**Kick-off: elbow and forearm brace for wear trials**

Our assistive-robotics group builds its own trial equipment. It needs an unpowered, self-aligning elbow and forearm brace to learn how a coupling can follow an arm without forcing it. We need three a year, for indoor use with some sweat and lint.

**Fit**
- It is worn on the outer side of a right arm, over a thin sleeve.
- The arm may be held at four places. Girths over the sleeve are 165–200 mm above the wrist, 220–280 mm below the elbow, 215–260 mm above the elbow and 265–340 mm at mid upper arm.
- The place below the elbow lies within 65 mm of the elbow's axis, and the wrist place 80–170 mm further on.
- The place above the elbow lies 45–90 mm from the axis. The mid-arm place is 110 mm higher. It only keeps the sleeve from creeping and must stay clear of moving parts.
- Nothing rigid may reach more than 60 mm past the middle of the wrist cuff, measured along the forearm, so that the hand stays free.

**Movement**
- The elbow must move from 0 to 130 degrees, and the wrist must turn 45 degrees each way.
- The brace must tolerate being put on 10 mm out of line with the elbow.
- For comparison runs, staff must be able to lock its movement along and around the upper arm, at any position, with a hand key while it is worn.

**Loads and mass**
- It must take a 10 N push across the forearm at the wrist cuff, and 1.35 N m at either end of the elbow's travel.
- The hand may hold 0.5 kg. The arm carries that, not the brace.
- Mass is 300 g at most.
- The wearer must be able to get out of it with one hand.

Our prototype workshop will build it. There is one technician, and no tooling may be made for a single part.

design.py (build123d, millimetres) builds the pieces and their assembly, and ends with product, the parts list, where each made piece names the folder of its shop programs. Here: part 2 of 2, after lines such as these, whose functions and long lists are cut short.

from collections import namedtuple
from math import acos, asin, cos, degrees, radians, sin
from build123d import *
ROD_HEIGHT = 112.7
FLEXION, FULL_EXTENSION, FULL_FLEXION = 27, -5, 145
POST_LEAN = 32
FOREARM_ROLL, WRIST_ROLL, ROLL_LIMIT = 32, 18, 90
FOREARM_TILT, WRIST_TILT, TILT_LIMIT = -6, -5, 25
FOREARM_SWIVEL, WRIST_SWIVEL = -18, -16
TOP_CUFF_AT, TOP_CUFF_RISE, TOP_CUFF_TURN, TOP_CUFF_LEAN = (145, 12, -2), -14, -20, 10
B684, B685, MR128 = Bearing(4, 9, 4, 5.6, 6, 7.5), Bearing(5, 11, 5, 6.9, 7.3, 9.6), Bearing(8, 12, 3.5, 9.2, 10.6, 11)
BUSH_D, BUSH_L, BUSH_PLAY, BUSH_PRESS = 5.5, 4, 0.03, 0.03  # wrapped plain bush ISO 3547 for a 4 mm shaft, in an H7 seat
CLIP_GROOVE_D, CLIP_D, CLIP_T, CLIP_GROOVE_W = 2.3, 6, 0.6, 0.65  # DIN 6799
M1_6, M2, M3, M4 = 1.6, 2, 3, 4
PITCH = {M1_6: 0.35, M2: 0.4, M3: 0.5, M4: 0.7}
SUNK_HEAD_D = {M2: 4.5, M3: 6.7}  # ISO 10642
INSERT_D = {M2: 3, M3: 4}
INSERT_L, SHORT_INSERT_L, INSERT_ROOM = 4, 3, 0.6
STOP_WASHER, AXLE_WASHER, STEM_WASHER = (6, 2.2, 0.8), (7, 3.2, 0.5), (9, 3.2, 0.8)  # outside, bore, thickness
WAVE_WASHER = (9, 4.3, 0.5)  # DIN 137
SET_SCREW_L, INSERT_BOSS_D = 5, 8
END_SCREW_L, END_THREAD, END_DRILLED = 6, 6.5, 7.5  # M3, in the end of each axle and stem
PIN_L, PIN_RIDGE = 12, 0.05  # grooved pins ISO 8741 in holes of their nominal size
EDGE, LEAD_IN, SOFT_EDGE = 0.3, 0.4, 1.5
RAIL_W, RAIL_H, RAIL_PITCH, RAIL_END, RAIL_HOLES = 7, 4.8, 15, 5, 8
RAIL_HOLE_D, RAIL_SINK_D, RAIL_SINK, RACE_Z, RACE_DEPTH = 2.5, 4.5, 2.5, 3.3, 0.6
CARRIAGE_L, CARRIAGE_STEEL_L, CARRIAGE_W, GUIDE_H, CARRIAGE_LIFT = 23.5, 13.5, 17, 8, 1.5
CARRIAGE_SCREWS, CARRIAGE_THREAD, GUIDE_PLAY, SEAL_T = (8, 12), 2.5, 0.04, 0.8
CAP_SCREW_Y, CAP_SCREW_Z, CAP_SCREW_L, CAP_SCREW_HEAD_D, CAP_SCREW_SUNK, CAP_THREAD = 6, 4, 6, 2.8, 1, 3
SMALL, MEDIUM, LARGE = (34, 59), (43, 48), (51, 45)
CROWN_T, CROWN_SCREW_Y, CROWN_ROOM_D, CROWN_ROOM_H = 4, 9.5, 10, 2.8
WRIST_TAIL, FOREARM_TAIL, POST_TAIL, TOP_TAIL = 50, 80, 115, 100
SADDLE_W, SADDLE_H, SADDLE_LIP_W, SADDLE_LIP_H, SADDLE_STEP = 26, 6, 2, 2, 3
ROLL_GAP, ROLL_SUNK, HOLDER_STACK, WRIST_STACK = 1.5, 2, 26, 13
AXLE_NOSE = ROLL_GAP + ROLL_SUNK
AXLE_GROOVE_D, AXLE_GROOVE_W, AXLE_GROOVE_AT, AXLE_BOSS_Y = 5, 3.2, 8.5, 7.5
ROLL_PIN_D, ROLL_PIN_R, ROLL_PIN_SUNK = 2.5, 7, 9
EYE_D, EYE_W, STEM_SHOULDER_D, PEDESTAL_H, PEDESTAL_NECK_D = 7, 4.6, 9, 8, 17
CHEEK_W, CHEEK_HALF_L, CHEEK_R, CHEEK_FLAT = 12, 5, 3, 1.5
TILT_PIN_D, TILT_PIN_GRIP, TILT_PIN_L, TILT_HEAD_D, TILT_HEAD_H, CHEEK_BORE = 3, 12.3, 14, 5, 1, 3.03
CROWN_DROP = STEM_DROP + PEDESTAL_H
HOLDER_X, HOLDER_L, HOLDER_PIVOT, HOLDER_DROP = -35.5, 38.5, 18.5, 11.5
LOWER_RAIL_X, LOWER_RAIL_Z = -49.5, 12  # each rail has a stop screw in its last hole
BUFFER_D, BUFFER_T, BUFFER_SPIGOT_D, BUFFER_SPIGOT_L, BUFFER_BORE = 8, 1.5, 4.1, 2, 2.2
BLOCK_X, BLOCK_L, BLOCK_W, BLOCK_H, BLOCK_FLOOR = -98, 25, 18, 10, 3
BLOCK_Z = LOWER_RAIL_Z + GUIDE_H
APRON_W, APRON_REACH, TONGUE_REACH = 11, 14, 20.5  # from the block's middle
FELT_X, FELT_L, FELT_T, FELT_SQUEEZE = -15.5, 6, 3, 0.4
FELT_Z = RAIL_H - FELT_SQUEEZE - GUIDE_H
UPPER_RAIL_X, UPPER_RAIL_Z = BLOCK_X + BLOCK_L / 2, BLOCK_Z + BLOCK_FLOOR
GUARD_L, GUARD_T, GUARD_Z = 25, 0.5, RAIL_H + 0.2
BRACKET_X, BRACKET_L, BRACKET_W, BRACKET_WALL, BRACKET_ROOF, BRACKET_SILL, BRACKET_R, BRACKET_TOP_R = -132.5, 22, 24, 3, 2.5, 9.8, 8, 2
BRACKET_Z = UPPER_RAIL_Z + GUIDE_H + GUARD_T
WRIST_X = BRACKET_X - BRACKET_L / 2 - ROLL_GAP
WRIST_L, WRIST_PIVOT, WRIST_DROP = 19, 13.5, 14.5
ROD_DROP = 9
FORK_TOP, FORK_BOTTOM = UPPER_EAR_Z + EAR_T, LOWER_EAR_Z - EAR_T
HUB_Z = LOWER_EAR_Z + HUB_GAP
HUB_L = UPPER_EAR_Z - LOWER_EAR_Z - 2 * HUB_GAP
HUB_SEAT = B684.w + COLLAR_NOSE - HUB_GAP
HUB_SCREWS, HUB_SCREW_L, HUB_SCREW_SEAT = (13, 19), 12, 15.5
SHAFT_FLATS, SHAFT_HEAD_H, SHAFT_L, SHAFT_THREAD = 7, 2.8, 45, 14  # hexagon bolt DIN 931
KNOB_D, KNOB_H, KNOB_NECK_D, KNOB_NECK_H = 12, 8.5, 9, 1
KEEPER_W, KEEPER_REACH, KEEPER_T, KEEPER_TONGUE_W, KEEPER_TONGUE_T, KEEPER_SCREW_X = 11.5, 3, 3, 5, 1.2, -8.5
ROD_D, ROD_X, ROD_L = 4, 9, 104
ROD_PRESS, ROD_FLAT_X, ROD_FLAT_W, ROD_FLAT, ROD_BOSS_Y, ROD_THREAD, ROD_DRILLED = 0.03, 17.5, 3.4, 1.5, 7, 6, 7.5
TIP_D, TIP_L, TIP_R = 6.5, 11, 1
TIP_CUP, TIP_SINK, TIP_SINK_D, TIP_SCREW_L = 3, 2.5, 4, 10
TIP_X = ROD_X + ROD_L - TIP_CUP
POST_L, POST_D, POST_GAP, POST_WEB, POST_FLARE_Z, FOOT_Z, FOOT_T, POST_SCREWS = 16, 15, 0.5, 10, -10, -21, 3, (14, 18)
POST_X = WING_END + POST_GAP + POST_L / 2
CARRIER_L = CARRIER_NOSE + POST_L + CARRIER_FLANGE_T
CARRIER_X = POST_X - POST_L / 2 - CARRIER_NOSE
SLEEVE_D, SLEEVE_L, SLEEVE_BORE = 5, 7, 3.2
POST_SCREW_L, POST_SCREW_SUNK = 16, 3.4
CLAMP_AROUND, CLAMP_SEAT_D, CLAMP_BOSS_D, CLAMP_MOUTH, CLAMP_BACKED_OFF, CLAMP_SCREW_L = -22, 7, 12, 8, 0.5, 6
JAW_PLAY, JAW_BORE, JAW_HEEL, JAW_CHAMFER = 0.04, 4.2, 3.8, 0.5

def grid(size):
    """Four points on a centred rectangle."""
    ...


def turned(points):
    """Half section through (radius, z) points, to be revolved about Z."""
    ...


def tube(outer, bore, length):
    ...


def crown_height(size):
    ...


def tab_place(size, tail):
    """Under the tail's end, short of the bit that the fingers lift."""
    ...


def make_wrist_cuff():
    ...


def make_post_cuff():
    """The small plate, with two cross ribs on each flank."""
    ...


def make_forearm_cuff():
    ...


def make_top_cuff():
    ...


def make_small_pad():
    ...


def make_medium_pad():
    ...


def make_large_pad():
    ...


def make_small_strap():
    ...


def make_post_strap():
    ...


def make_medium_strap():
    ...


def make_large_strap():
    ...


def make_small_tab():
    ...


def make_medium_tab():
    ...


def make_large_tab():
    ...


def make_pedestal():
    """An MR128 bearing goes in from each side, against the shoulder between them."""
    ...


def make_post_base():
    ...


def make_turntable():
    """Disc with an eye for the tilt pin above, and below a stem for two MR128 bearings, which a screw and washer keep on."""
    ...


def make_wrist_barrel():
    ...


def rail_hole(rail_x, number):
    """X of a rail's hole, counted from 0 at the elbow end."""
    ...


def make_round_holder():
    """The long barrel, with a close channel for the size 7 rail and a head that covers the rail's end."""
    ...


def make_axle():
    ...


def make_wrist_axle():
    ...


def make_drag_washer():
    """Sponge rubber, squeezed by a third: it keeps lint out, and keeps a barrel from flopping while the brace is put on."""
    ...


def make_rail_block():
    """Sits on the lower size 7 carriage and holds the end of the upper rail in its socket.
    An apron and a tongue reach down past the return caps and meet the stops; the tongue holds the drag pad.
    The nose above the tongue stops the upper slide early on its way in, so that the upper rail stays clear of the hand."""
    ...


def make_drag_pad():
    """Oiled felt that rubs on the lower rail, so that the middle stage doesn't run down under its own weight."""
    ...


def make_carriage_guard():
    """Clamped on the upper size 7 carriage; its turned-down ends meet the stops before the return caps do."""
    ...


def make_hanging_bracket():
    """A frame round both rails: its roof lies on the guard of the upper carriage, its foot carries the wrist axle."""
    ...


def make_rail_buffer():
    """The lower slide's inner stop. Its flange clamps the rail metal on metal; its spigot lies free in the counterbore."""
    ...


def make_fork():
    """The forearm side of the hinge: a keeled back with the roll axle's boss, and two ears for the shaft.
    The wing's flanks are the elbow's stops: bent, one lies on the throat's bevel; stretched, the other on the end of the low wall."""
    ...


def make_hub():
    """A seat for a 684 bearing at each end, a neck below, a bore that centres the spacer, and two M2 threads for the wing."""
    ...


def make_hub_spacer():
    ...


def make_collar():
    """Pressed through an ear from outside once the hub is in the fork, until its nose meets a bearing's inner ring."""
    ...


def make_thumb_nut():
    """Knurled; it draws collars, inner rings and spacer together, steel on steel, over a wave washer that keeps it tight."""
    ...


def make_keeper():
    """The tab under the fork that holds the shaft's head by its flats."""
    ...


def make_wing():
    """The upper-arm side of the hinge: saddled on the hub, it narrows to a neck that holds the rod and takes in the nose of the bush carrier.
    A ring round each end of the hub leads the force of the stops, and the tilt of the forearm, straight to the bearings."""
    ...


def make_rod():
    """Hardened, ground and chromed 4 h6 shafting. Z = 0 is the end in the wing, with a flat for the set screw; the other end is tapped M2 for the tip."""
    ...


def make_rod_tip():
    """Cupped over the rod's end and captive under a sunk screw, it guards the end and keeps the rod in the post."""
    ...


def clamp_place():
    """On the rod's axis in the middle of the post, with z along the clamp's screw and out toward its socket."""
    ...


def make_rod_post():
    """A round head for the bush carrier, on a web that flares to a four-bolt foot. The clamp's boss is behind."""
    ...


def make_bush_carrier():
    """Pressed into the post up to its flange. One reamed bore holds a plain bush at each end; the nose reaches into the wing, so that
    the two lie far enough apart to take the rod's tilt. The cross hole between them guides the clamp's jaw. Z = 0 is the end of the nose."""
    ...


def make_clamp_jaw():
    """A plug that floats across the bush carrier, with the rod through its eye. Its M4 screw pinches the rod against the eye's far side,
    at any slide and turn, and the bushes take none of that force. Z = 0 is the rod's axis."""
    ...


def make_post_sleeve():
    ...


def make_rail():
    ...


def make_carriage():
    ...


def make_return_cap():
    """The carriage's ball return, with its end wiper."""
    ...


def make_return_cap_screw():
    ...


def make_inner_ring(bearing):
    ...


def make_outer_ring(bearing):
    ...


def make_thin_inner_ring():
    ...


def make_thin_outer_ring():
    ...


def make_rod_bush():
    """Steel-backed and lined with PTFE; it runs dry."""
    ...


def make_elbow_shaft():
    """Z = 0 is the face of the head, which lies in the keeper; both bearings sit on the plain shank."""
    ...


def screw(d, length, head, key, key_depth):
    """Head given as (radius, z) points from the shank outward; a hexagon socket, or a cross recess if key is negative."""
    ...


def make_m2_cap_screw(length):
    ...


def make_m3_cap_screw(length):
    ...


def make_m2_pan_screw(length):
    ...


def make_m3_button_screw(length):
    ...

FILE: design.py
def make_sunk_screw(d, length):
    return screw(d, length, [(d / 2, (d - SUNK_HEAD_D[d]) / 2), (SUNK_HEAD_D[d] / 2, 0)], 2 * d / 3, d / 3)


def make_set_screw(d, length):
    return screw(d, length, [(d / 2, 0)], d / 2, d / 2)


def make_insert(d, length):
    with BuildPart() as insert:
        with BuildSketch():
            Circle(INSERT_D[d] / 2)
            Circle(d / 2, mode=Mode.SUBTRACT)
        extrude(amount=-length)
    return insert.part


def make_roll_stop_pin():
    """ISO 8741: the half that goes in first has three grooves, whose raised lips bite into the hole."""
    d = ROLL_PIN_D
    with BuildPart() as pin:
        Cylinder(d / 2, PIN_L, align=(Align.CENTER, Align.CENTER, Align.MIN))
        chamfer(pin.edges().filter_by(GeomType.CIRCLE), d / 10)
        with BuildSketch(Plane.XY.offset(d / 5)):
            with PolarLocations(d / 4 + PIN_RIDGE, 3):
                Circle(d / 4)
        extrude(amount=PIN_L / 2 - d / 5)
        with BuildSketch(Plane.XY.offset(d / 5)):
            with PolarLocations(d / 2 + PIN_RIDGE, 3):
                Rectangle(d / 10, d / 10, rotation=45)
        extrude(amount=PIN_L / 2 - d / 5, mode=Mode.SUBTRACT)
    return pin.part


def make_tilt_pin():
    """A headed hinge pin with a groove for a DIN 6799 clip; Z = 0 is the face of the head."""
    r, groove, beyond = TILT_PIN_D / 2, CLIP_GROOVE_D / 2, TILT_PIN_GRIP + CLIP_GROOVE_W
    with BuildPart() as pin:
        revolve(turned([(0, -TILT_HEAD_H), (TILT_HEAD_D / 2 - EDGE, -TILT_HEAD_H), (TILT_HEAD_D / 2, EDGE - TILT_HEAD_H), (TILT_HEAD_D / 2, 0), (r, 0),
                        (r, TILT_PIN_GRIP), (groove, TILT_PIN_GRIP), (groove, beyond), (r, beyond), (r, TILT_PIN_L - LEAD_IN), (r - LEAD_IN, TILT_PIN_L),
                        (0, TILT_PIN_L)]), Axis.Z)
    return pin.part


def make_m3_nut():
    with BuildPart() as nut:
        with BuildSketch():
            RegularPolygon(2.75, 6, major_radius=False)
        extrude(amount=2.4)
        revolve(turned([(M3 / 2, 0), (2.7, 0), (3.3, 0.4), (3.3, 2), (2.7, 2.4), (M3 / 2, 2.4)]), Axis.Z, mode=Mode.INTERSECT)
    return nut.part


def make_m2_locknut():
    with BuildPart() as nut:
        with BuildSketch():
            RegularPolygon(2, 6, major_radius=False)
        extrude(amount=1.6)
        with Locations((0, 0, 1.6)):
            Cone(1.9, 1.6, 0.6, align=(Align.CENTER, Align.CENTER, Align.MIN))
        Hole(M2 / 2)
    return nut.part


def make_clip():
    with BuildPart() as clip:
        with BuildSketch():
            Circle(CLIP_D / 2)
            Circle(CLIP_GROOVE_D / 2, mode=Mode.SUBTRACT)
            Polygon((0, -0.9), (CLIP_D / 2, -1.2), (CLIP_D / 2, 1.2), (0, 0.9), align=None, mode=Mode.SUBTRACT)
        extrude(amount=CLIP_T)
    return clip.part


# ================================================================ where the links stand
rod_frame = Pos(0, 0, ROD_HEIGHT)
post_frame = rod_frame * Rot(POST_LEAN, 0, 0) * Pos(POST_X, 0, 0)
base_frame = post_frame * Pos(0, 0, FOOT_Z - SLEEVE_L - SADDLE_H)
hub_frame = rod_frame * Pos(0, 0, ROD_DROP + HUB_Z)
fork_frame = rod_frame * Pos(0, 0, ROD_DROP) * Rot(0, 0, FLEXION)
forearm_frame = fork_frame * Rot(FOREARM_ROLL, 0, 0)
holder_frame = forearm_frame * Pos(HOLDER_X, 0, 0)
wrist_frame = forearm_frame * Pos(WRIST_X, 0, 0) * Rot(WRIST_ROLL, 0, 0)
block_frame = forearm_frame * Pos(BLOCK_X, 0, BLOCK_Z)
bracket_frame = forearm_frame * Pos(BRACKET_X, 0, 0)

# Pairs: first the one near the elbow, then the one near the wrist.
rail_frames = [forearm_frame * Pos(LOWER_RAIL_X, 0, LOWER_RAIL_Z), forearm_frame * Pos(UPPER_RAIL_X, 0, UPPER_RAIL_Z)]
carriage_frames = [forearm_frame * Pos(BLOCK_X, 0, LOWER_RAIL_Z), forearm_frame * Pos(BRACKET_X, 0, UPPER_RAIL_Z)]
cap_frames = [at * Rot(0, 0, turn) for at in carriage_frames for turn in (0, 180)]
axle_frames = [fork_frame * Pos(HOLDER_X + ROLL_GAP, 0, 0) * Rot(0, -90, 0), forearm_frame * Pos(WRIST_X + ROLL_GAP, 0, 0) * Rot(0, -90, 0)]
axle_ends = [at * Pos(0, 0, AXLE_NOSE + stack) for at, stack in zip(axle_frames, (HOLDER_STACK, WRIST_STACK))]
pin_frames = [holder_frame * Pos(-HOLDER_PIVOT, 0, -HOLDER_DROP), wrist_frame * Pos(-WRIST_PIVOT, 0, -WRIST_DROP)]
table_frames = [at * Rot(0, tilt, 0) for at, tilt in zip(pin_frames, (FOREARM_TILT, WRIST_TILT))]
pedestal_frames = [at * Rot(0, 0, turn) * Pos(0, 0, -CROWN_DROP) for at, turn in zip(table_frames, (FOREARM_SWIVEL, WRIST_SWIVEL))]

forearm_cuff = pedestal_frames[0] * Pos(0, 0, -crown_height(MEDIUM))
wrist_cuff = pedestal_frames[1] * Pos(0, 0, -crown_height(SMALL))
post_cuff = base_frame * Pos(0, 0, -crown_height(SMALL))
top_cuff = rod_frame * Pos(TOP_CUFF_AT) * Rot(0, TOP_CUFF_RISE, TOP_CUFF_TURN) * Rot(TOP_CUFF_LEAN, 0, 0) * Pos(0, 0, -crown_height(LARGE))

ALONG_X, FLIP, TO_BACK = Rot(0, 90, 0), Rot(180, 0, 0), Rot(-90, 0, 0)
crown_screws = [at * Pos(0, y, 0) * FLIP for at in (*pedestal_frames, base_frame) for y in (-CROWN_SCREW_Y, CROWN_SCREW_Y)]
post_screws = [base_frame * Pos(x, y, 0) for x, y in grid(POST_SCREWS)]
rod_screw = rod_frame * Pos(ROD_FLAT_X, 0, 0) * TO_BACK
axle_screws = [at * Pos(0, 0, -AXLE_GROOVE_AT) * TO_BACK for at in axle_frames]
clamp_frame = post_frame * clamp_place()
carrier_frame = post_frame * Pos(CARRIER_X - POST_X, 0, 0) * Rot(CLAMP_AROUND, 0, 0) * ALONG_X
keeper_screw = fork_frame * Pos(KEEPER_SCREW_X, 0, FORK_BOTTOM) * FLIP
tilt_pins = [at * Pos(0, -CHEEK_W / 2, 0) * TO_BACK for at in pin_frames]
stem_ends = [at * FLIP for at in pedestal_frames]
lower_holes, upper_holes = [[at * Pos(rail_hole(0, number), 0, 0) for number in range(RAIL_HOLES)] for at in rail_frames]
hub_bearings = [hub_frame * Pos(0, 0, z) for z in (HUB_SEAT - B684.w, HUB_L - HUB_SEAT)]
roll_bearings = [at for start, end in zip(axle_frames, axle_ends) for at in (start * Pos(0, 0, AXLE_NOSE), end * Pos(0, 0, -B685.w))]
thin_bearings = [at * Pos(0, 0, z) for at in pedestal_frames for z in (0, PEDESTAL_H - MR128.w)]


def point(at):
    return [round(v, 4) for v in at.position]


def way(at, x, y, z):
    return [round(v, 6) for v in (at * Pos(x, y, z)).position - at.position]


def copies(name, *numbers):
    return [f"{name}-{n}" for n in numbers]


if __name__ == "__main__":
    small_pad, small_tab, pedestal, turntable = make_small_pad(), make_small_tab(), make_pedestal(), make_turntable()
    collar, sleeve, rail, carriage, return_cap = make_collar(), make_post_sleeve(), make_rail(), make_carriage(), make_return_cap()
    m2_insert, m3_insert, stop_screw, set_screw = make_insert(M2, INSERT_L), make_insert(M3, INSERT_L), make_m2_pan_screw(10), make_set_screw(M3, SET_SCREW_L)
    pan_screw, cap_screw, end_screw, nut = make_m2_pan_screw(5), make_return_cap_screw(), make_m3_button_screw(END_SCREW_L), make_m2_locknut()

    assembly = Compound(children=[
        post_cuff * make_post_cuff(),  # Post cuff-1
        wrist_cuff * make_wrist_cuff(),  # Wrist cuff-1
        forearm_cuff * make_forearm_cuff(),  # Forearm cuff-1
        top_cuff * make_top_cuff(),  # Top cuff-1
        *[at * small_pad for at in (post_cuff, wrist_cuff)],  # Small pad
        forearm_cuff * make_medium_pad(),  # Medium pad-1
        top_cuff * make_large_pad(),  # Large pad-1
        post_cuff * make_post_strap(),  # Post strap-1
        wrist_cuff * make_small_strap(),  # Small strap-1
        forearm_cuff * make_medium_strap(),  # Medium strap-1
        top_cuff * make_large_strap(),  # Large strap-1
        *[at * tab_place(SMALL, tail) * small_tab for at, tail in ((post_cuff, POST_TAIL), (wrist_cuff, WRIST_TAIL))],  # Small tab
        forearm_cuff * tab_place(MEDIUM, FOREARM_TAIL) * make_medium_tab(),  # Medium tab-1
        top_cuff * tab_place(LARGE, TOP_TAIL) * make_large_tab(),  # Large tab-1
        base_frame * make_post_base(),  # Post base-1
        *[at * Pos(0, 0, SADDLE_H) * sleeve for at in post_screws],  # Post sleeve
        post_frame * make_rod_post(),  # Rod post-1
        carrier_frame * make_bush_carrier(),  # Bush carrier-1
        *[carrier_frame * Pos(0, 0, z) * make_rod_bush() for z in (0, CARRIER_L - BUSH_L)],  # Rod bush
        clamp_frame * make_clamp_jaw(),  # Clamp jaw-1
        rod_frame * Pos(ROD_X, 0, 0) * ALONG_X * make_rod(),  # Rod-1
        rod_frame * Pos(TIP_X, 0, 0) * ALONG_X * make_rod_tip(),  # Rod tip-1
        rod_frame * make_wing(),  # Wing-1
        hub_frame * make_hub(),  # Hub-1
        hub_frame * Pos(0, 0, HUB_SEAT) * make_hub_spacer(),  # Hub spacer-1
        fork_frame * make_fork(),  # Fork-1
        fork_frame * Pos(0, 0, FORK_BOTTOM) * make_elbow_shaft(),  # Elbow shaft-1
        fork_frame * Pos(0, 0, FORK_TOP + WAVE_WASHER[2]) * make_thumb_nut(),  # Thumb nut-1
        fork_frame * Pos(0, 0, FORK_BOTTOM) * make_keeper(),  # Keeper-1
        *[at * collar for at in (fork_frame * Pos(0, 0, FORK_BOTTOM), fork_frame * Pos(0, 0, FORK_TOP) * FLIP)],  # Collar
        axle_frames[0] * make_axle(),  # Axle-1
        axle_frames[1] * make_wrist_axle(),  # Wrist axle-1
        *[at * make_drag_washer() for at in axle_frames],  # Drag washer
        holder_frame * make_round_holder(),  # Round holder-1
        lower_holes[0] * Pos(0, 0, RAIL_H) * make_rail_buffer(),  # Rail buffer-1
        block_frame * make_rail_block(),  # Rail block-1
        block_frame * Pos(FELT_X, 0, FELT_Z) * make_drag_pad(),  # Drag pad-1
        carriage_frames[1] * make_carriage_guard(),  # Carriage guard-1
        bracket_frame * make_hanging_bracket(),  # Hanging bracket-1
        wrist_frame * make_wrist_barrel(),  # Wrist barrel-1
        *[at * turntable for at in table_frames],  # Turntable
        *[at * pedestal for at in pedestal_frames],  # Pedestal
        *[at * rail for at in rail_frames],  # Rail
        *[at * carriage for at in carriage_frames],  # Carriage
        *[at * return_cap for at in cap_frames],  # Return cap
        *[at * Pos(CARRIAGE_L / 2 - CAP_SCREW_SUNK, y, CAP_SCREW_Z) * ALONG_X * cap_screw for at in cap_frames for y in (-CAP_SCREW_Y, CAP_SCREW_Y)],  # Return cap screw
        *[at * make_inner_ring(B684) for at in hub_bearings],  # Inner ring
        *[at * make_outer_ring(B684) for at in hub_bearings],  # Outer ring
        *[at * make_inner_ring(B685) for at in roll_bearings],  # Roll inner ring
        *[at * make_outer_ring(B685) for at in roll_bearings],  # Roll outer ring
        *[at * make_thin_inner_ring() for at in thin_bearings],  # Thin inner ring
        *[at * make_thin_outer_ring() for at in thin_bearings],  # Thin outer ring
        *[at * make_tilt_pin() for at in tilt_pins],  # Tilt pin
        *[at * Pos(0, 0, TILT_PIN_GRIP) * make_clip() for at in tilt_pins],  # Clip
        *[at * Pos(ROLL_PIN_R, 0, -ROLL_PIN_SUNK) * make_roll_stop_pin() for at in axle_frames],  # Roll stop pin
        fork_frame * Pos(0, 0, FORK_TOP) * tube(*WAVE_WASHER),  # Wave washer-1
        *[at * m3_insert for at in (*crown_screws, rod_screw * Pos(0, 0, ROD_BOSS_Y), *[at * Pos(0, 0, AXLE_BOSS_Y) for at in axle_screws])],  # M3 insert
        *[at * m2_insert for at in lower_holes[:2]],  # M2 insert
        *[at * make_insert(M2, SHORT_INSERT_L) for at in (*upper_holes[:2], keeper_screw)],  # Short insert
        *[at * Pos(0, 0, CROWN_T) * make_sunk_screw(M3, 8) for at in crown_screws],  # Cuff screw
        *[at * Pos(0, 0, POST_SCREW_SUNK) * FLIP * make_m3_cap_screw(POST_SCREW_L) for at in post_screws],  # Post screw
        *[at * Pos(0, 0, SADDLE_H + SLEEVE_L + FOOT_T) * make_m3_nut() for at in post_screws],  # Post nut
        rod_screw * Pos(0, 0, ROD_FLAT + SET_SCREW_L) * set_screw,  # Rod screw-1
        *[at * Pos(0, 0, AXLE_GROOVE_D / 2 + SET_SCREW_L) * set_screw for at in axle_screws],  # Axle screw
        clamp_frame * Pos(0, 0, ROD_D / 2 + CLAMP_BACKED_OFF + CLAMP_SCREW_L) * make_set_screw(M4, CLAMP_SCREW_L),  # Clamp screw-1
        rod_frame * Pos(TIP_X + TIP_L - TIP_SINK, 0, 0) * ALONG_X * make_m2_cap_screw(TIP_SCREW_L),  # Tip screw-1
        *[at * tube(*AXLE_WASHER) for at in axle_ends],  # Axle washer
        *[at * tube(*STEM_WASHER) for at in stem_ends],  # Stem washer
        *[at * Pos(0, 0, washer[2]) * end_screw for ends, washer in ((axle_ends, AXLE_WASHER), (stem_ends, STEM_WASHER)) for at in ends],  # End screw
        *[hub_frame * Pos(HUB_SCREW_SEAT, 0, z) * ALONG_X * make_m2_cap_screw(HUB_SCREW_L) for z in HUB_SCREWS],  # Wing screw
        keeper_screw * Pos(0, 0, KEEPER_TONGUE_T) * make_m2_pan_screw(4),  # Keeper screw-1
        lower_holes[0] * Pos(0, 0, RAIL_H + BUFFER_T) * make_m2_pan_screw(10),  # Buffer screw-1
        lower_holes[1] * Pos(0, 0, RAIL_H - RAIL_SINK) * make_m2_cap_screw(6),  # Lower rail screw-1
        *[at * Pos(0, 0, RAIL_H - RAIL_SINK) * make_m2_cap_screw(5) for at in upper_holes[:2]],  # Upper rail screw
        *[block_frame * Pos(x, y, BLOCK_H) * make_sunk_screw(M2, 12) for x, y in grid(CARRIAGE_SCREWS)],  # Block screw
        *[bracket_frame * Pos(x, y, BRACKET_Z + BRACKET_ROOF) * pan_screw for x, y in grid(CARRIAGE_SCREWS)],  # Bracket screw
        *[at * stop_screw for at in (lower_holes[-1] * FLIP, upper_holes[-1] * Pos(0, 0, RAIL_H + STOP_WASHER[2]))],  # Stop screw
        *[holes[-1] * Pos(0, 0, RAIL_H) * tube(*STOP_WASHER) for holes in (lower_holes, upper_holes)],  # Stop washer
        *[at * nut for at in (lower_holes[-1] * Pos(0, 0, RAIL_H + STOP_WASHER[2]), upper_holes[-1] * FLIP)],  # Stop nut
    ])

    GREY, WHITE, BLACK, STEEL, DARK_STEEL = "#77787a plastic", "white plastic", "black plastic", "stainless steel", "blackened steel"
    ANODISED = "#66676a anodised aluminium"
    GUIDE = "miniature ball guide, size 7, stainless, rail 115 long with 4.5 x 2.5 counterbores and one carriage"
    THIN_BEARING = "ball bearing MR128ZZ, 8 x 12 x 3.5"
    WRISTWARD, ROLL_AXIS, UP = way(forearm_frame, -1, 0, 0), way(forearm_frame, 1, 0, 0), way(forearm_frame, 0, 0, 1)
    LININGS = {"Post cuff-1": ("Small pad-1", "Post strap-1", "Small tab-1"), "Wrist cuff-1": ("Small pad-2", "Small strap-1", "Small tab-2"),
               "Forearm cuff-1": ("Medium pad-1", "Medium strap-1", "Medium tab-1"), "Top cuff-1": ("Large pad-1", "Large strap-1", "Large tab-1")}

    # Travel of each slide from where it stands, between the pieces that end it.
    ROD_TRAVEL = [CARRIER_X + CARRIER_L - TIP_X, 0]
    LOWER_TRAVEL = [rail_hole(LOWER_RAIL_X, RAIL_HOLES - 1) + STOP_WASHER[0] / 2 - BLOCK_X + TONGUE_REACH, rail_hole(LOWER_RAIL_X, 0) - BUFFER_D / 2 - BLOCK_X - APRON_REACH]
    UPPER_TRAVEL = [rail_hole(UPPER_RAIL_X, RAIL_HOLES - 1) + STOP_WASHER[0] / 2 - BRACKET_X + GUARD_L / 2, BLOCK_X - TONGUE_REACH - BRACKET_X - GUARD_L / 2]
    CLAMP_RANGE = [360 * feed / PITCH[M4] for feed in (ROD_D / 2 + CLAMP_BACKED_OFF - CLAMP_MOUTH, CLAMP_BACKED_OFF)]
    ELBOW_RANGE = [FULL_EXTENSION - FLEXION, FULL_FLEXION - FLEXION]
    ROLL_RANGES = [[-ROLL_LIMIT - now, ROLL_LIMIT - now] for now in (FOREARM_ROLL, WRIST_ROLL)]
    TILT_RANGES = [[-TILT_LIMIT - now, TILT_LIMIT - now] for now in (FOREARM_TILT, WRIST_TILT)]

    def made(folder, material, finish, **more):
        return {"folder": folder, "material": material, "finish": finish, **more}

    def thread(male, d, start, end):
        return {"male": male, "d": d, "pitch": PITCH[d], "from": start, "to": end}

    def tapped(d, mouth, depth):
        return [thread(False, d, [0, 0, mouth], [0, 0, mouth + depth])]

    def free(name, kind, on, moves, at, axis, travel=None, held="load"):
        """A joint that the wearer's arm moves and holds."""
        return {"name": name, "type": kind, "on": on, "moves": moves, "at": point(at), "axis": axis, "holds_by": held, **({"range": travel} if travel else {})}

    def put(names, direction=None, travel=30):
        names = [names] if isinstance(names, str) else names
        return {"put": names, "from": direction, "travel": travel} if direction else {"put": names}

    def bearing(kind, number, direction, travel=12):
        return put([f"{kind} {ring} ring-{number}".strip().capitalize() for ring in ("outer", "inner")], direction, travel)

    def guide(number, direction, travel):
        return put([f"Rail-{number}", f"Carriage-{number}", *copies("Return cap", 2 * number - 1, 2 * number),
                    *copies("Return cap screw", *range(4 * number - 3, 4 * number + 1))], direction, travel)

    def lining(at, cuff):
        foam, *tapes = LININGS[cuff]
        return [put(foam, way(at, 0, 0, -1)), *[{"put": [tape], "in_place": "threaded"} for tape in tapes]]

    def swivel(n, cuff):
        at, pin = pedestal_frames[n - 1], tilt_pins[n - 1]
        above, below = way(at, 0, 0, 1), way(at, 0, 0, -1)
        return [{"group": f"cuff unit {n}", "steps": [
            put(f"Pedestal-{n}"), put(copies("M3 insert", 2 * n - 1, 2 * n), below, 10), bearing("thin", 2 * n - 1, below), bearing("thin", 2 * n, above),
            put(f"Turntable-{n}", above, 12), put(f"Stem washer-{n}", below, 10), put(f"End screw-{n + 2}", below, 12),
            put(cuff, below, 12), put(copies("Cuff screw", 2 * n - 1, 2 * n), below, 12), *lining(at, cuff)]},
            put(f"@cuff unit {n}", way(pin, 0, 1, 0)), put(f"Tilt pin-{n}", way(pin, 0, 0, -1), 20), put(f"Clip-{n}", way(pin, -1, 0, 0), 14)]

    def roll(n, axle, housing, more=()):
        back = way(axle_screws[n - 1], 0, 0, 1)
        return [put(f"M3 insert-{n + 7}", back, 12), put(f"Roll stop pin-{n}", WRISTWARD, 12), put(axle, WRISTWARD, 20), put(f"Axle screw-{n}", back, 14),
                put(f"Drag washer-{n}", WRISTWARD, 35),
                {"group": f"barrel unit {n}", "steps": [put(housing), *more, bearing("roll", 2 * n - 1, ROLL_AXIS), bearing("roll", 2 * n, WRISTWARD, 20)]},
                put(f"@barrel unit {n}", WRISTWARD, 35), put(f"Axle washer-{n}", WRISTWARD, 20), put(f"End screw-{n}", WRISTWARD, 25)]

    def pose(*values):
        return dict(zip(("rod.slide", "rod.turn", "elbow", "forearm roll", "forearm tilt", "forearm swivel", "lower slide", "upper slide",
                         "wrist roll", "wrist tilt", "wrist swivel"), values))

    post_up, post_down, clamp_out = way(post_frame, 0, 0, 1), way(post_frame, 0, 0, -1), way(clamp_frame, 0, 0, 1)
    DOWN = way(forearm_frame, 0, 0, -1)

    product = {
        "name": "Self-aligning elbow and forearm brace",
        "yearly": 3,  # a laboratory's trial pieces
        # The foam is closed-cell CR sponge; the straps' fabric is nylon loop tape, and the tabs' is hook tape
        # All screws in metal take a medium thread-locker, except the clamp screw and the elbow's shaft
        "pieces": {
            "Post cuff": made("post_cuff", "PETG", GREY),
            "Wrist cuff": made("wrist_cuff", "PETG", WHITE),
            "Forearm cuff": made("forearm_cuff", "PETG", WHITE),
            "Top cuff": made("top_cuff", "PETG", WHITE),
            "Small pad": made("small_pad", "foam", "dark grey foam"),
            "Medium pad": made("medium_pad", "foam", "dark grey foam"),
            "Large pad": made("large_pad", "foam", "dark grey foam"),
            "Post strap": made("post_strap", "fabric", "black fabric"),
            "Small strap": made("small_strap", "fabric", "black fabric"),
            "Medium strap": made("medium_strap", "fabric", "black fabric"),
            "Large strap": made("large_strap", "fabric", "black fabric"),
            "Small tab": made("small_tab", "fabric", "black fabric"),
            "Medium tab": made("medium_tab", "fabric", "black fabric"),
            "Large tab": made("large_tab", "fabric", "black fabric"),
            "Post base": made("post_base", "PA12", GREY),
            "Post sleeve": made("post_sleeve", "aluminium 6061-T6", "aluminium"),
            "Rod post": made("rod_post", "PA12", GREY),
            "Bush carrier": made("bush_carrier", "aluminium 6061-T6", "aluminium"),
            "Clamp jaw": made("clamp_jaw", "alloy steel 42CrMo4", DARK_STEEL, threads=tapped(M4, CLAMP_MOUTH, JAW_BORE / 2 - CLAMP_MOUTH)),
            "Rod": made("rod", "hardened shaft steel", "chrome", threads=tapped(M2, ROD_L, -ROD_THREAD)),
            "Rod tip": made("rod_tip", "acetal (POM)", WHITE),
            "Wing": made("wing", "PA12", GREY),
            "Hub": made("hub", "acetal (POM)", WHITE),
            "Hub spacer": made("hub_spacer", "stainless steel 303", STEEL),
            "Fork": made("fork", "PA12", GREY),
            "Thumb nut": made("thumb_nut", "aluminium 6061-T6", ANODISED, threads=tapped(M4, 0, KNOB_NECK_H + KNOB_H)),
            "Keeper": made("keeper", "PETG", WHITE),
            "Collar": made("collar", "stainless steel 303", STEEL),
            "Axle": made("axle", "alloy steel 42CrMo4", DARK_STEEL, threads=tapped(M3, AXLE_NOSE + HOLDER_STACK, -END_THREAD)),
            "Wrist axle": made("wrist_axle", "alloy steel 42CrMo4", DARK_STEEL, threads=tapped(M3, AXLE_NOSE + WRIST_STACK, -END_THREAD)),
            "Drag washer": made("drag_washer", "foam", "black foam"),
            "Round holder": made("round_holder", "PA12", GREY),
            "Rail buffer": made("rail_buffer", "aluminium 6061-T6", "aluminium"),
            "Rail block": made("rail_block", "PA12", GREY),
            "Drag pad": made("drag_pad", "felt", "dark grey felt"),
            "Carriage guard": made("carriage_guard", "stainless steel 304", STEEL),
            "Hanging bracket": made("hanging_bracket", "PA12", GREY),
            "Wrist barrel": made("wrist_barrel", "PA12", GREY),
            "Turntable": made("turntable", "aluminium 6061-T6", ANODISED, threads=tapped(M3, -CROWN_DROP, END_THREAD)),
            "Pedestal": made("pedestal", "PA12", GREY),
            "Rail": {"bought": GUIDE, "material": "stainless steel 420", "finish": STEEL, "grams": 25},
            "Carriage": {"bought": GUIDE, "material": "stainless steel 420", "finish": STEEL, "grams": 8,
                         "threads": [thread(False, M2, [x, y, GUIDE_H], [x, y, GUIDE_H - CARRIAGE_THREAD]) for x, y in grid(CARRIAGE_SCREWS)]
                         + [thread(False, M1_6, [end * CARRIAGE_STEEL_L / 2, y, CAP_SCREW_Z], [end * (CARRIAGE_STEEL_L / 2 - CAP_THREAD), y, CAP_SCREW_Z])
                            for end, y in grid((2, 2 * CAP_SCREW_Y))]},
            "Return cap": {"bought": GUIDE, "material": "acetal (POM)", "finish": BLACK, "grams": 0.8},
            "Return cap screw": {"bought": GUIDE, "material": "stainless steel 304", "finish": STEEL, "grams": 0.1, "threads": [thread(True, M1_6, [0, 0, 0], [0, 0, -CAP_SCREW_L])]},
            "Rod bush": {"bought": "wrapped plain bush ISO 3547, 4 x 5.5 x 4, steel-backed, PTFE-lined", "material": "PTFE", "finish": "zinc steel", "grams": 0.3},
            "Inner ring": {"bought": "BEARING 684"},
            "Outer ring": {"bought": "BEARING 684"},
            "Roll inner ring": {"bought": "BEARING 685"},
            "Roll outer ring": {"bought": "BEARING 685"},

            "Thin inner ring": {"bought": THIN_BEARING, "material": "bearing steel 100Cr6", "finish": STEEL, "grams": 0.4},
            "Thin outer ring": {"bought": THIN_BEARING, "material": "bearing steel 100Cr6", "finish": STEEL, "grams": 0.6},
            "Elbow shaft": {"bought": "hexagon bolt DIN 931, M4 x 45, A2-70", "material": "stainless steel 304", "finish": STEEL, "grams": 5,
                            "threads": [thread(True, M4, [0, 0, SHAFT_L], [0, 0, SHAFT_L - SHAFT_THREAD])]},
            "Tilt pin": {"bought": "headed hinge pin 3 g6 x 14 with clip groove", "material": "steel C45", "finish": DARK_STEEL, "grams": 0.9},
            "Clip": {"bought": "DIN6799 2.3"},
            "Roll stop pin": {"bought": "half-length grooved pin ISO 8741, 2.5 x 12", "material": "stainless steel 303", "finish": STEEL, "grams": 0.45},
            "Wave washer": {"bought": "DIN137 M4", "finish": DARK_STEEL},
            "M3 insert": {"bought": "INSERT M3x4"},
            "M2 insert": {"bought": "INSERT M2x4"},
            "Short insert": {"bought": "INSERT M2x3"},
            "Cuff screw": {"bought": "ISO10642 M3x8", "finish": STEEL},
            "Post screw": {"bought": "ISO4762 M3x16", "finish": DARK_STEEL},
            "Post nut": {"bought": "ISO4032 M3", "finish": DARK_STEEL},
            "Rod screw": {"bought": "ISO4026 M3x5"},
            "Axle screw": {"bought": "ISO4026 M3x5"},
            "Clamp screw": {"bought": "ISO4026 M4x6", "finish": STEEL},  # A2, far softer than the rod, with a nylon patch so that it stays where it is set
            "Tip screw": {"bought": "ISO4762 M2x10", "finish": STEEL},
            "Axle washer": {"bought": "ISO7089 M3", "finish": DARK_STEEL},
            "Stem washer": {"bought": "large washer DIN 9021, 3.2 x 9 x 0.8", "material": "stainless steel 304", "finish": STEEL, "grams": 0.35},
            "End screw": {"bought": "ISO7380 M3x6", "finish": DARK_STEEL},
            "Wing screw": {"bought": "ISO4762 M2x12"},  # with a nylon patch, as thread-locker doesn't hold on acetal
            "Keeper screw": {"bought": "ISO7045 M2x4", "finish": DARK_STEEL},
            "Buffer screw": {"bought": "ISO7045 M2x10", "finish": STEEL},
            "Lower rail screw": {"bought": "ISO4762 M2x6", "finish": DARK_STEEL},
            "Upper rail screw": {"bought": "ISO4762 M2x5", "finish": STEEL},
            "Block screw": {"bought": "ISO10642 M2x12", "finish": STEEL},
            "Bracket screw": {"bought": "ISO7045 M2x5", "finish": STEEL},
            "Stop screw": {"bought": "ISO7045 M2x10", "finish": DARK_STEEL},
            "Stop washer": {"bought": "large washer DIN 9021, 2.2 x 6 x 0.8", "material": "stainless steel 304", "finish": STEEL, "grams": 0.15},
            "Stop nut": {"bought": "ISO10511 M2"},
        },
        "bodies": {
            "upper arm": ["Post cuff-1", "Top cuff-1"],
            "clamp screw": ["Clamp screw-1"],
            "wing": ["Wing-1", "Hub-1", "Rod-1", "Rod tip-1", "Tip screw-1", "Rod screw-1", "M3 insert-7", *copies("Wing screw", 1, 2), *copies("Outer ring", 1, 2)],
            "fork": ["Fork-1", "Elbow shaft-1", "Thumb nut-1", "Keeper-1", "Keeper screw-1", "Short insert-3", "Wave washer-1", "Hub spacer-1", "Axle-1", "Axle screw-1",
                     "M3 insert-8", "Axle washer-1", "End screw-1", "Roll stop pin-1", "Drag washer-1",
                     *copies("Collar", 1, 2), *copies("Inner ring", 1, 2), *copies("Roll inner ring", 1, 2)],
            "holder": ["Round holder-1", "Rail-1", "Rail buffer-1", "Buffer screw-1", "Lower rail screw-1", "Stop screw-1", "Stop washer-1", "Stop nut-1",
                       *copies("M2 insert", 1, 2), *copies("Roll outer ring", 1, 2)],
            "forearm turntable": ["Turntable-1", "Tilt pin-1", "Clip-1", "Stem washer-1", "End screw-3", *copies("Thin inner ring", 1, 2)],
            "forearm cuff": ["Forearm cuff-1", "Medium pad-1", "Medium strap-1", "Medium tab-1", "Pedestal-1",
                             *copies("Thin outer ring", 1, 2), *copies("M3 insert", 1, 2), *copies("Cuff screw", 1, 2)],
            "middle stage": ["Rail block-1", "Drag pad-1", "Carriage-1", "Rail-2", "Stop screw-2", "Stop washer-2", "Stop nut-2", *copies("Return cap", 1, 2),
                             *copies("Return cap screw", 1, 2, 3, 4), *copies("Short insert", 1, 2), *copies("Upper rail screw", 1, 2), *copies("Block screw", 1, 2, 3, 4)],
            "bracket": ["Hanging bracket-1", "Carriage-2", "Carriage guard-1", "Wrist axle-1", "Axle screw-2", "M3 insert-9", "Axle washer-2", "End screw-2", "Roll stop pin-2",
                        "Drag washer-2", *copies("Return cap", 3, 4), *copies("Return cap screw", 5, 6, 7, 8), *copies("Roll inner ring", 3, 4), *copies("Bracket screw", 1, 2, 3, 4)],
            "wrist barrel": ["Wrist barrel-1", *copies("Roll outer ring", 3, 4)],
            "wrist turntable": ["Turntable-2", "Tilt pin-2", "Clip-2", "Stem washer-2", "End screw-4", *copies("Thin inner ring", 3, 4)],
            "wrist cuff": ["Wrist cuff-1", "Small pad-2", "Small strap-1", "Small tab-2", "Pedestal-2",
                           *copies("Thin outer ring", 3, 4), *copies("M3 insert", 3, 4), *copies("Cuff screw", 3, 4)],
        },
        "joins": [
            *[[f"M3 insert-{n}", host, "press"] for n, host in enumerate(["Pedestal-1"] * 2 + ["Pedestal-2"] * 2 + ["Post base-1"] * 2 + ["Wing-1", "Fork-1", "Hanging bracket-1"], 1)],
            *[[f"M2 insert-{n}", "Round holder-1", "press"] for n in (1, 2)],
            *[[f"Short insert-{n}", host, "press"] for n, host in enumerate(["Rail block-1"] * 2 + ["Fork-1"], 1)],
            *[[piece, "Fork-1", "press"] for piece in ("Axle-1", "Roll stop pin-1", "Collar-1", "Collar-2")],
            *[[piece, "Hanging bracket-1", "press"] for piece in ("Wrist axle-1", "Roll stop pin-2")],
            *[[f"{ring}-{2 * k + n}", host, "press"] for ring, hosts in (("Outer ring", ["Hub-1"]), ("Roll outer ring", ["Round holder-1", "Wrist barrel-1"]),
                                                                         ("Thin outer ring", ["Pedestal-1", "Pedestal-2"]))
              for k, host in enumerate(hosts) for n in (1, 2)],
            ["Bush carrier-1", "Rod post-1", "press"],
            *[[f"Rod bush-{n}", "Bush carrier-1", "press"] for n in (1, 2)],
            *[[f"Clip-{n}", f"Tilt pin-{n}", "snap"] for n in (1, 2)],
            ["Rod-1", "Wing-1", "press"],
            *[[piece, "Rail block-1", "glue"] for piece in ("Drag pad-1", "Rail-2")],
            # A strap is looped round both bars of its plate: the short end is sewn to the strap's inside, and the tail's hook tab closes on its outside.
            *[join for cuff, (foam, tape, tab) in LININGS.items() for join in ([foam, cuff, "glue"], [tape, cuff, "tie"], [tab, tape, "sew"])],
        ],
        "joints": [
            free("rod", "turn-slide", "upper arm", "wing", post_frame, [1, 0, 0], ROD_TRAVEL),
            # Backed off, as worn. Tightened, it locks the rod's slide and turn wherever they stand.
            {"name": "rod clamp", "type": "screw", "on": "upper arm", "moves": "clamp screw", "at": point(clamp_frame), "axis": way(clamp_frame, 0, 0, -1),
             "pitch": PITCH[M4], "range": CLAMP_RANGE, "comes_out": True},
            free("elbow", "hinge", "wing", "fork", fork_frame, [0, 0, 1], ELBOW_RANGE),
            free("forearm roll", "hinge", "fork", "holder", holder_frame, ROLL_AXIS, ROLL_RANGES[0], ["Drag washer-1", "Round holder-1"]),
            free("forearm tilt", "hinge", "holder", "forearm turntable", pin_frames[0], way(pin_frames[0], 0, 1, 0), TILT_RANGES[0]),
            free("forearm swivel", "hinge", "forearm turntable", "forearm cuff", pedestal_frames[0], way(table_frames[0], 0, 0, 1)),
            free("lower slide", "slide", "holder", "middle stage", carriage_frames[0], ROLL_AXIS, LOWER_TRAVEL, ["Drag pad-1", "Rail-1"]),
            free("upper slide", "slide", "middle stage", "bracket", carriage_frames[1], ROLL_AXIS, UPPER_TRAVEL),
            free("wrist roll", "hinge", "bracket", "wrist barrel", wrist_frame, ROLL_AXIS, ROLL_RANGES[1], ["Drag washer-2", "Wrist barrel-1"]),
            free("wrist tilt", "hinge", "wrist barrel", "wrist turntable", pin_frames[1], way(pin_frames[1], 0, 1, 0), TILT_RANGES[1]),
            free("wrist swivel", "hinge", "wrist turntable", "wrist cuff", pedestal_frames[1], way(table_frames[1], 0, 0, 1)),
        ],
        "stops": [
            {"joint": joint, "at": at, "between": pair} for joint, ends, pairs in (
                ("rod.slide", ROD_TRAVEL, [["Rod tip-1", "Bush carrier-1"], ["Wing-1", "Bush carrier-1"]]),
                ("rod clamp", CLAMP_RANGE[1:], [["Clamp screw-1", "Rod-1"]]),
                ("elbow", ELBOW_RANGE, [["Fork-1", "Wing-1"]] * 2),
                ("forearm roll", ROLL_RANGES[0], [["Round holder-1", "Roll stop pin-1"]] * 2),
                ("forearm tilt", TILT_RANGES[0], [["Turntable-1", "Round holder-1"]] * 2),
                ("lower slide", LOWER_TRAVEL, [["Rail block-1", "Stop washer-1"], ["Rail block-1", "Rail buffer-1"]]),
                ("upper slide", UPPER_TRAVEL, [["Carriage guard-1", "Stop washer-2"], ["Carriage guard-1", "Rail block-1"]]),
                ("wrist roll", ROLL_RANGES[1], [["Wrist barrel-1", "Roll stop pin-2"]] * 2),
                ("wrist tilt", TILT_RANGES[1], [["Turntable-2", "Wrist barrel-1"]] * 2),
            ) for at, pair in zip(ends, pairs)
        ],
        "order": [
            put("Post cuff-1"),
            {"group": "base", "steps": [
                put("Post base-1"), put(copies("M3 insert", 5, 6), post_down, 10), put(copies("Post screw", 1, 2, 3, 4), post_down, 25),
                put(copies("Post sleeve", 1, 2, 3, 4), post_up, 20),
                {"group": "post", "steps": [
                    put("Rod post-1"),
                    {"group": "rod guide", "steps": [put("Bush carrier-1"), put("Rod bush-1", [-1, 0, 0], 8), put("Rod bush-2", [1, 0, 0], 8)]},
                    put("@rod guide", [1, 0, 0]), put("Clamp jaw-1", clamp_out, 15), put("Clamp screw-1", clamp_out, 10)]},
                put("@post", post_up),
                *[{"put": [f"Post nut-{n}"], "path": [way(post_frame, 0, 0, 4), way(post_frame, 2 * x, 0, 0)]} for n, (x, _) in enumerate(grid(POST_SCREWS), 1)]]},
            put("@base", post_up), put(copies("Cuff screw", 5, 6), post_down, 12), *lining(post_cuff, "Post cuff-1"),
            {"group": "linkage", "steps": [
                put("Fork-1"), put("Short insert-3", [0, 0, -1], 10),
                {"group": "hinge hub", "steps": [
                    put("Hub-1"), bearing("", 1, [0, 0, -1]), put("Hub spacer-1", [0, 0, 1]), bearing("", 2, [0, 0, 1]),
                    {"group": "wing unit", "steps": [put("Wing-1"), put("M3 insert-7", [0, 1, 0], 10), put("Rod-1", [1, 0, 0], 25), put("Rod screw-1", [0, 1, 0], 10)]},
                    put("@wing unit", [0, 0, -1]), put(copies("Wing screw", 1, 2), [1, 0, 0])]},
                put("@hinge hub", [1, 0, 0]), put("Collar-1", [0, 0, -1], 10), put("Collar-2", [0, 0, 1], 10), put("Elbow shaft-1", [0, 0, -1], 50),
                put("Keeper-1", [0, 0, -1], 10), put("Keeper screw-1", [0, 0, -1], 10), put("Wave washer-1", [0, 0, 1], 14), put("Thumb nut-1", [0, 0, 1], 14),
                *roll(1, "Axle-1", "Round holder-1", [put(copies("M2 insert", 1, 2), UP, 12)]),
                guide(1, UP, 20), put("Lower rail screw-1", UP, 12), put("Rail buffer-1", UP, 10), put("Buffer screw-1", UP, 14),
                put("Stop screw-1", DOWN, 12), put("Stop washer-1", UP, 10), put("Stop nut-1", UP, 10),
                {"group": "block", "steps": [put("Rail block-1"), put(copies("Short insert", 1, 2), UP, 14), put("Drag pad-1", DOWN, 10)]},
                put("@block", UP, 20), put(copies("Block screw", 1, 2, 3, 4), UP, 16),
                guide(2, WRISTWARD, 80), put(copies("Upper rail screw", 1, 2), UP, 14), put("Carriage guard-1", UP, 10),
                {"group": "hanger", "steps": [put("Hanging bracket-1"), *roll(2, "Wrist axle-1", "Wrist barrel-1")]},
                put("@hanger", WRISTWARD, 95), put(copies("Bracket screw", 1, 2, 3, 4), UP, 10),
                put("Stop washer-2", UP, 10), put("Stop screw-2", UP, 14), put("Stop nut-2", DOWN, 8),
                *swivel(1, "Forearm cuff-1"), *swivel(2, "Wrist cuff-1")]},
            put("@linkage", [-1, 0, 0], 100), put("Rod tip-1", [1, 0, 0], 12), put("Tip screw-1", [1, 0, 0], 15),
            {"group": "top cuff", "steps": [put("Top cuff-1"), *lining(top_cuff, "Top cuff-1")]},
            put("@top cuff", way(top_cuff, 1, 0, 0), 40),
        ],
        "show": [
            {"move": pose(-15, 0, 0, 0, 0, 0, -8, -12, 0, 0, 0), "seconds": 1},
            {"move": pose(-15, -18, -8, 18, 0, -1, -8, -12, 1, -1, -1), "seconds": 0.7},
            {"move": pose(-14, 15, 26, -17, -1, 2, -8, -10, -2, 1, 1), "seconds": 0.9},
            {"move": pose(-20, 18, 70, -31, -3, -1, -8, -7, 1, 0, 0), "seconds": 1},
            {"move": pose(-7, 17, 46, -32, -3, 21, -8, -7, -37, 0, 22), "seconds": 1.1},
            {"move": pose(*[0] * 11), "seconds": 1.6},
        ],
        # Unpowered: there is no supply, drive, sensor or cable. Only the wearer's upper arm holds and joins the two cuffs above the elbow.
        "stands": False,
        "mounted": ["Post cuff-1", "Top cuff-1"],
        "tools": [{"on": "Wrist cuff-1", "at": point(wrist_cuff), "payload_kg": 0.5}],
        "spec": {
            "grams": 250,
            "loads": [{"on": "Wrist cuff-1", "newtons": 10, "way": way(forearm_frame, 0, -1, 0)}, {"joint": "elbow", "newton_metres": 1.35}],
        },
    }
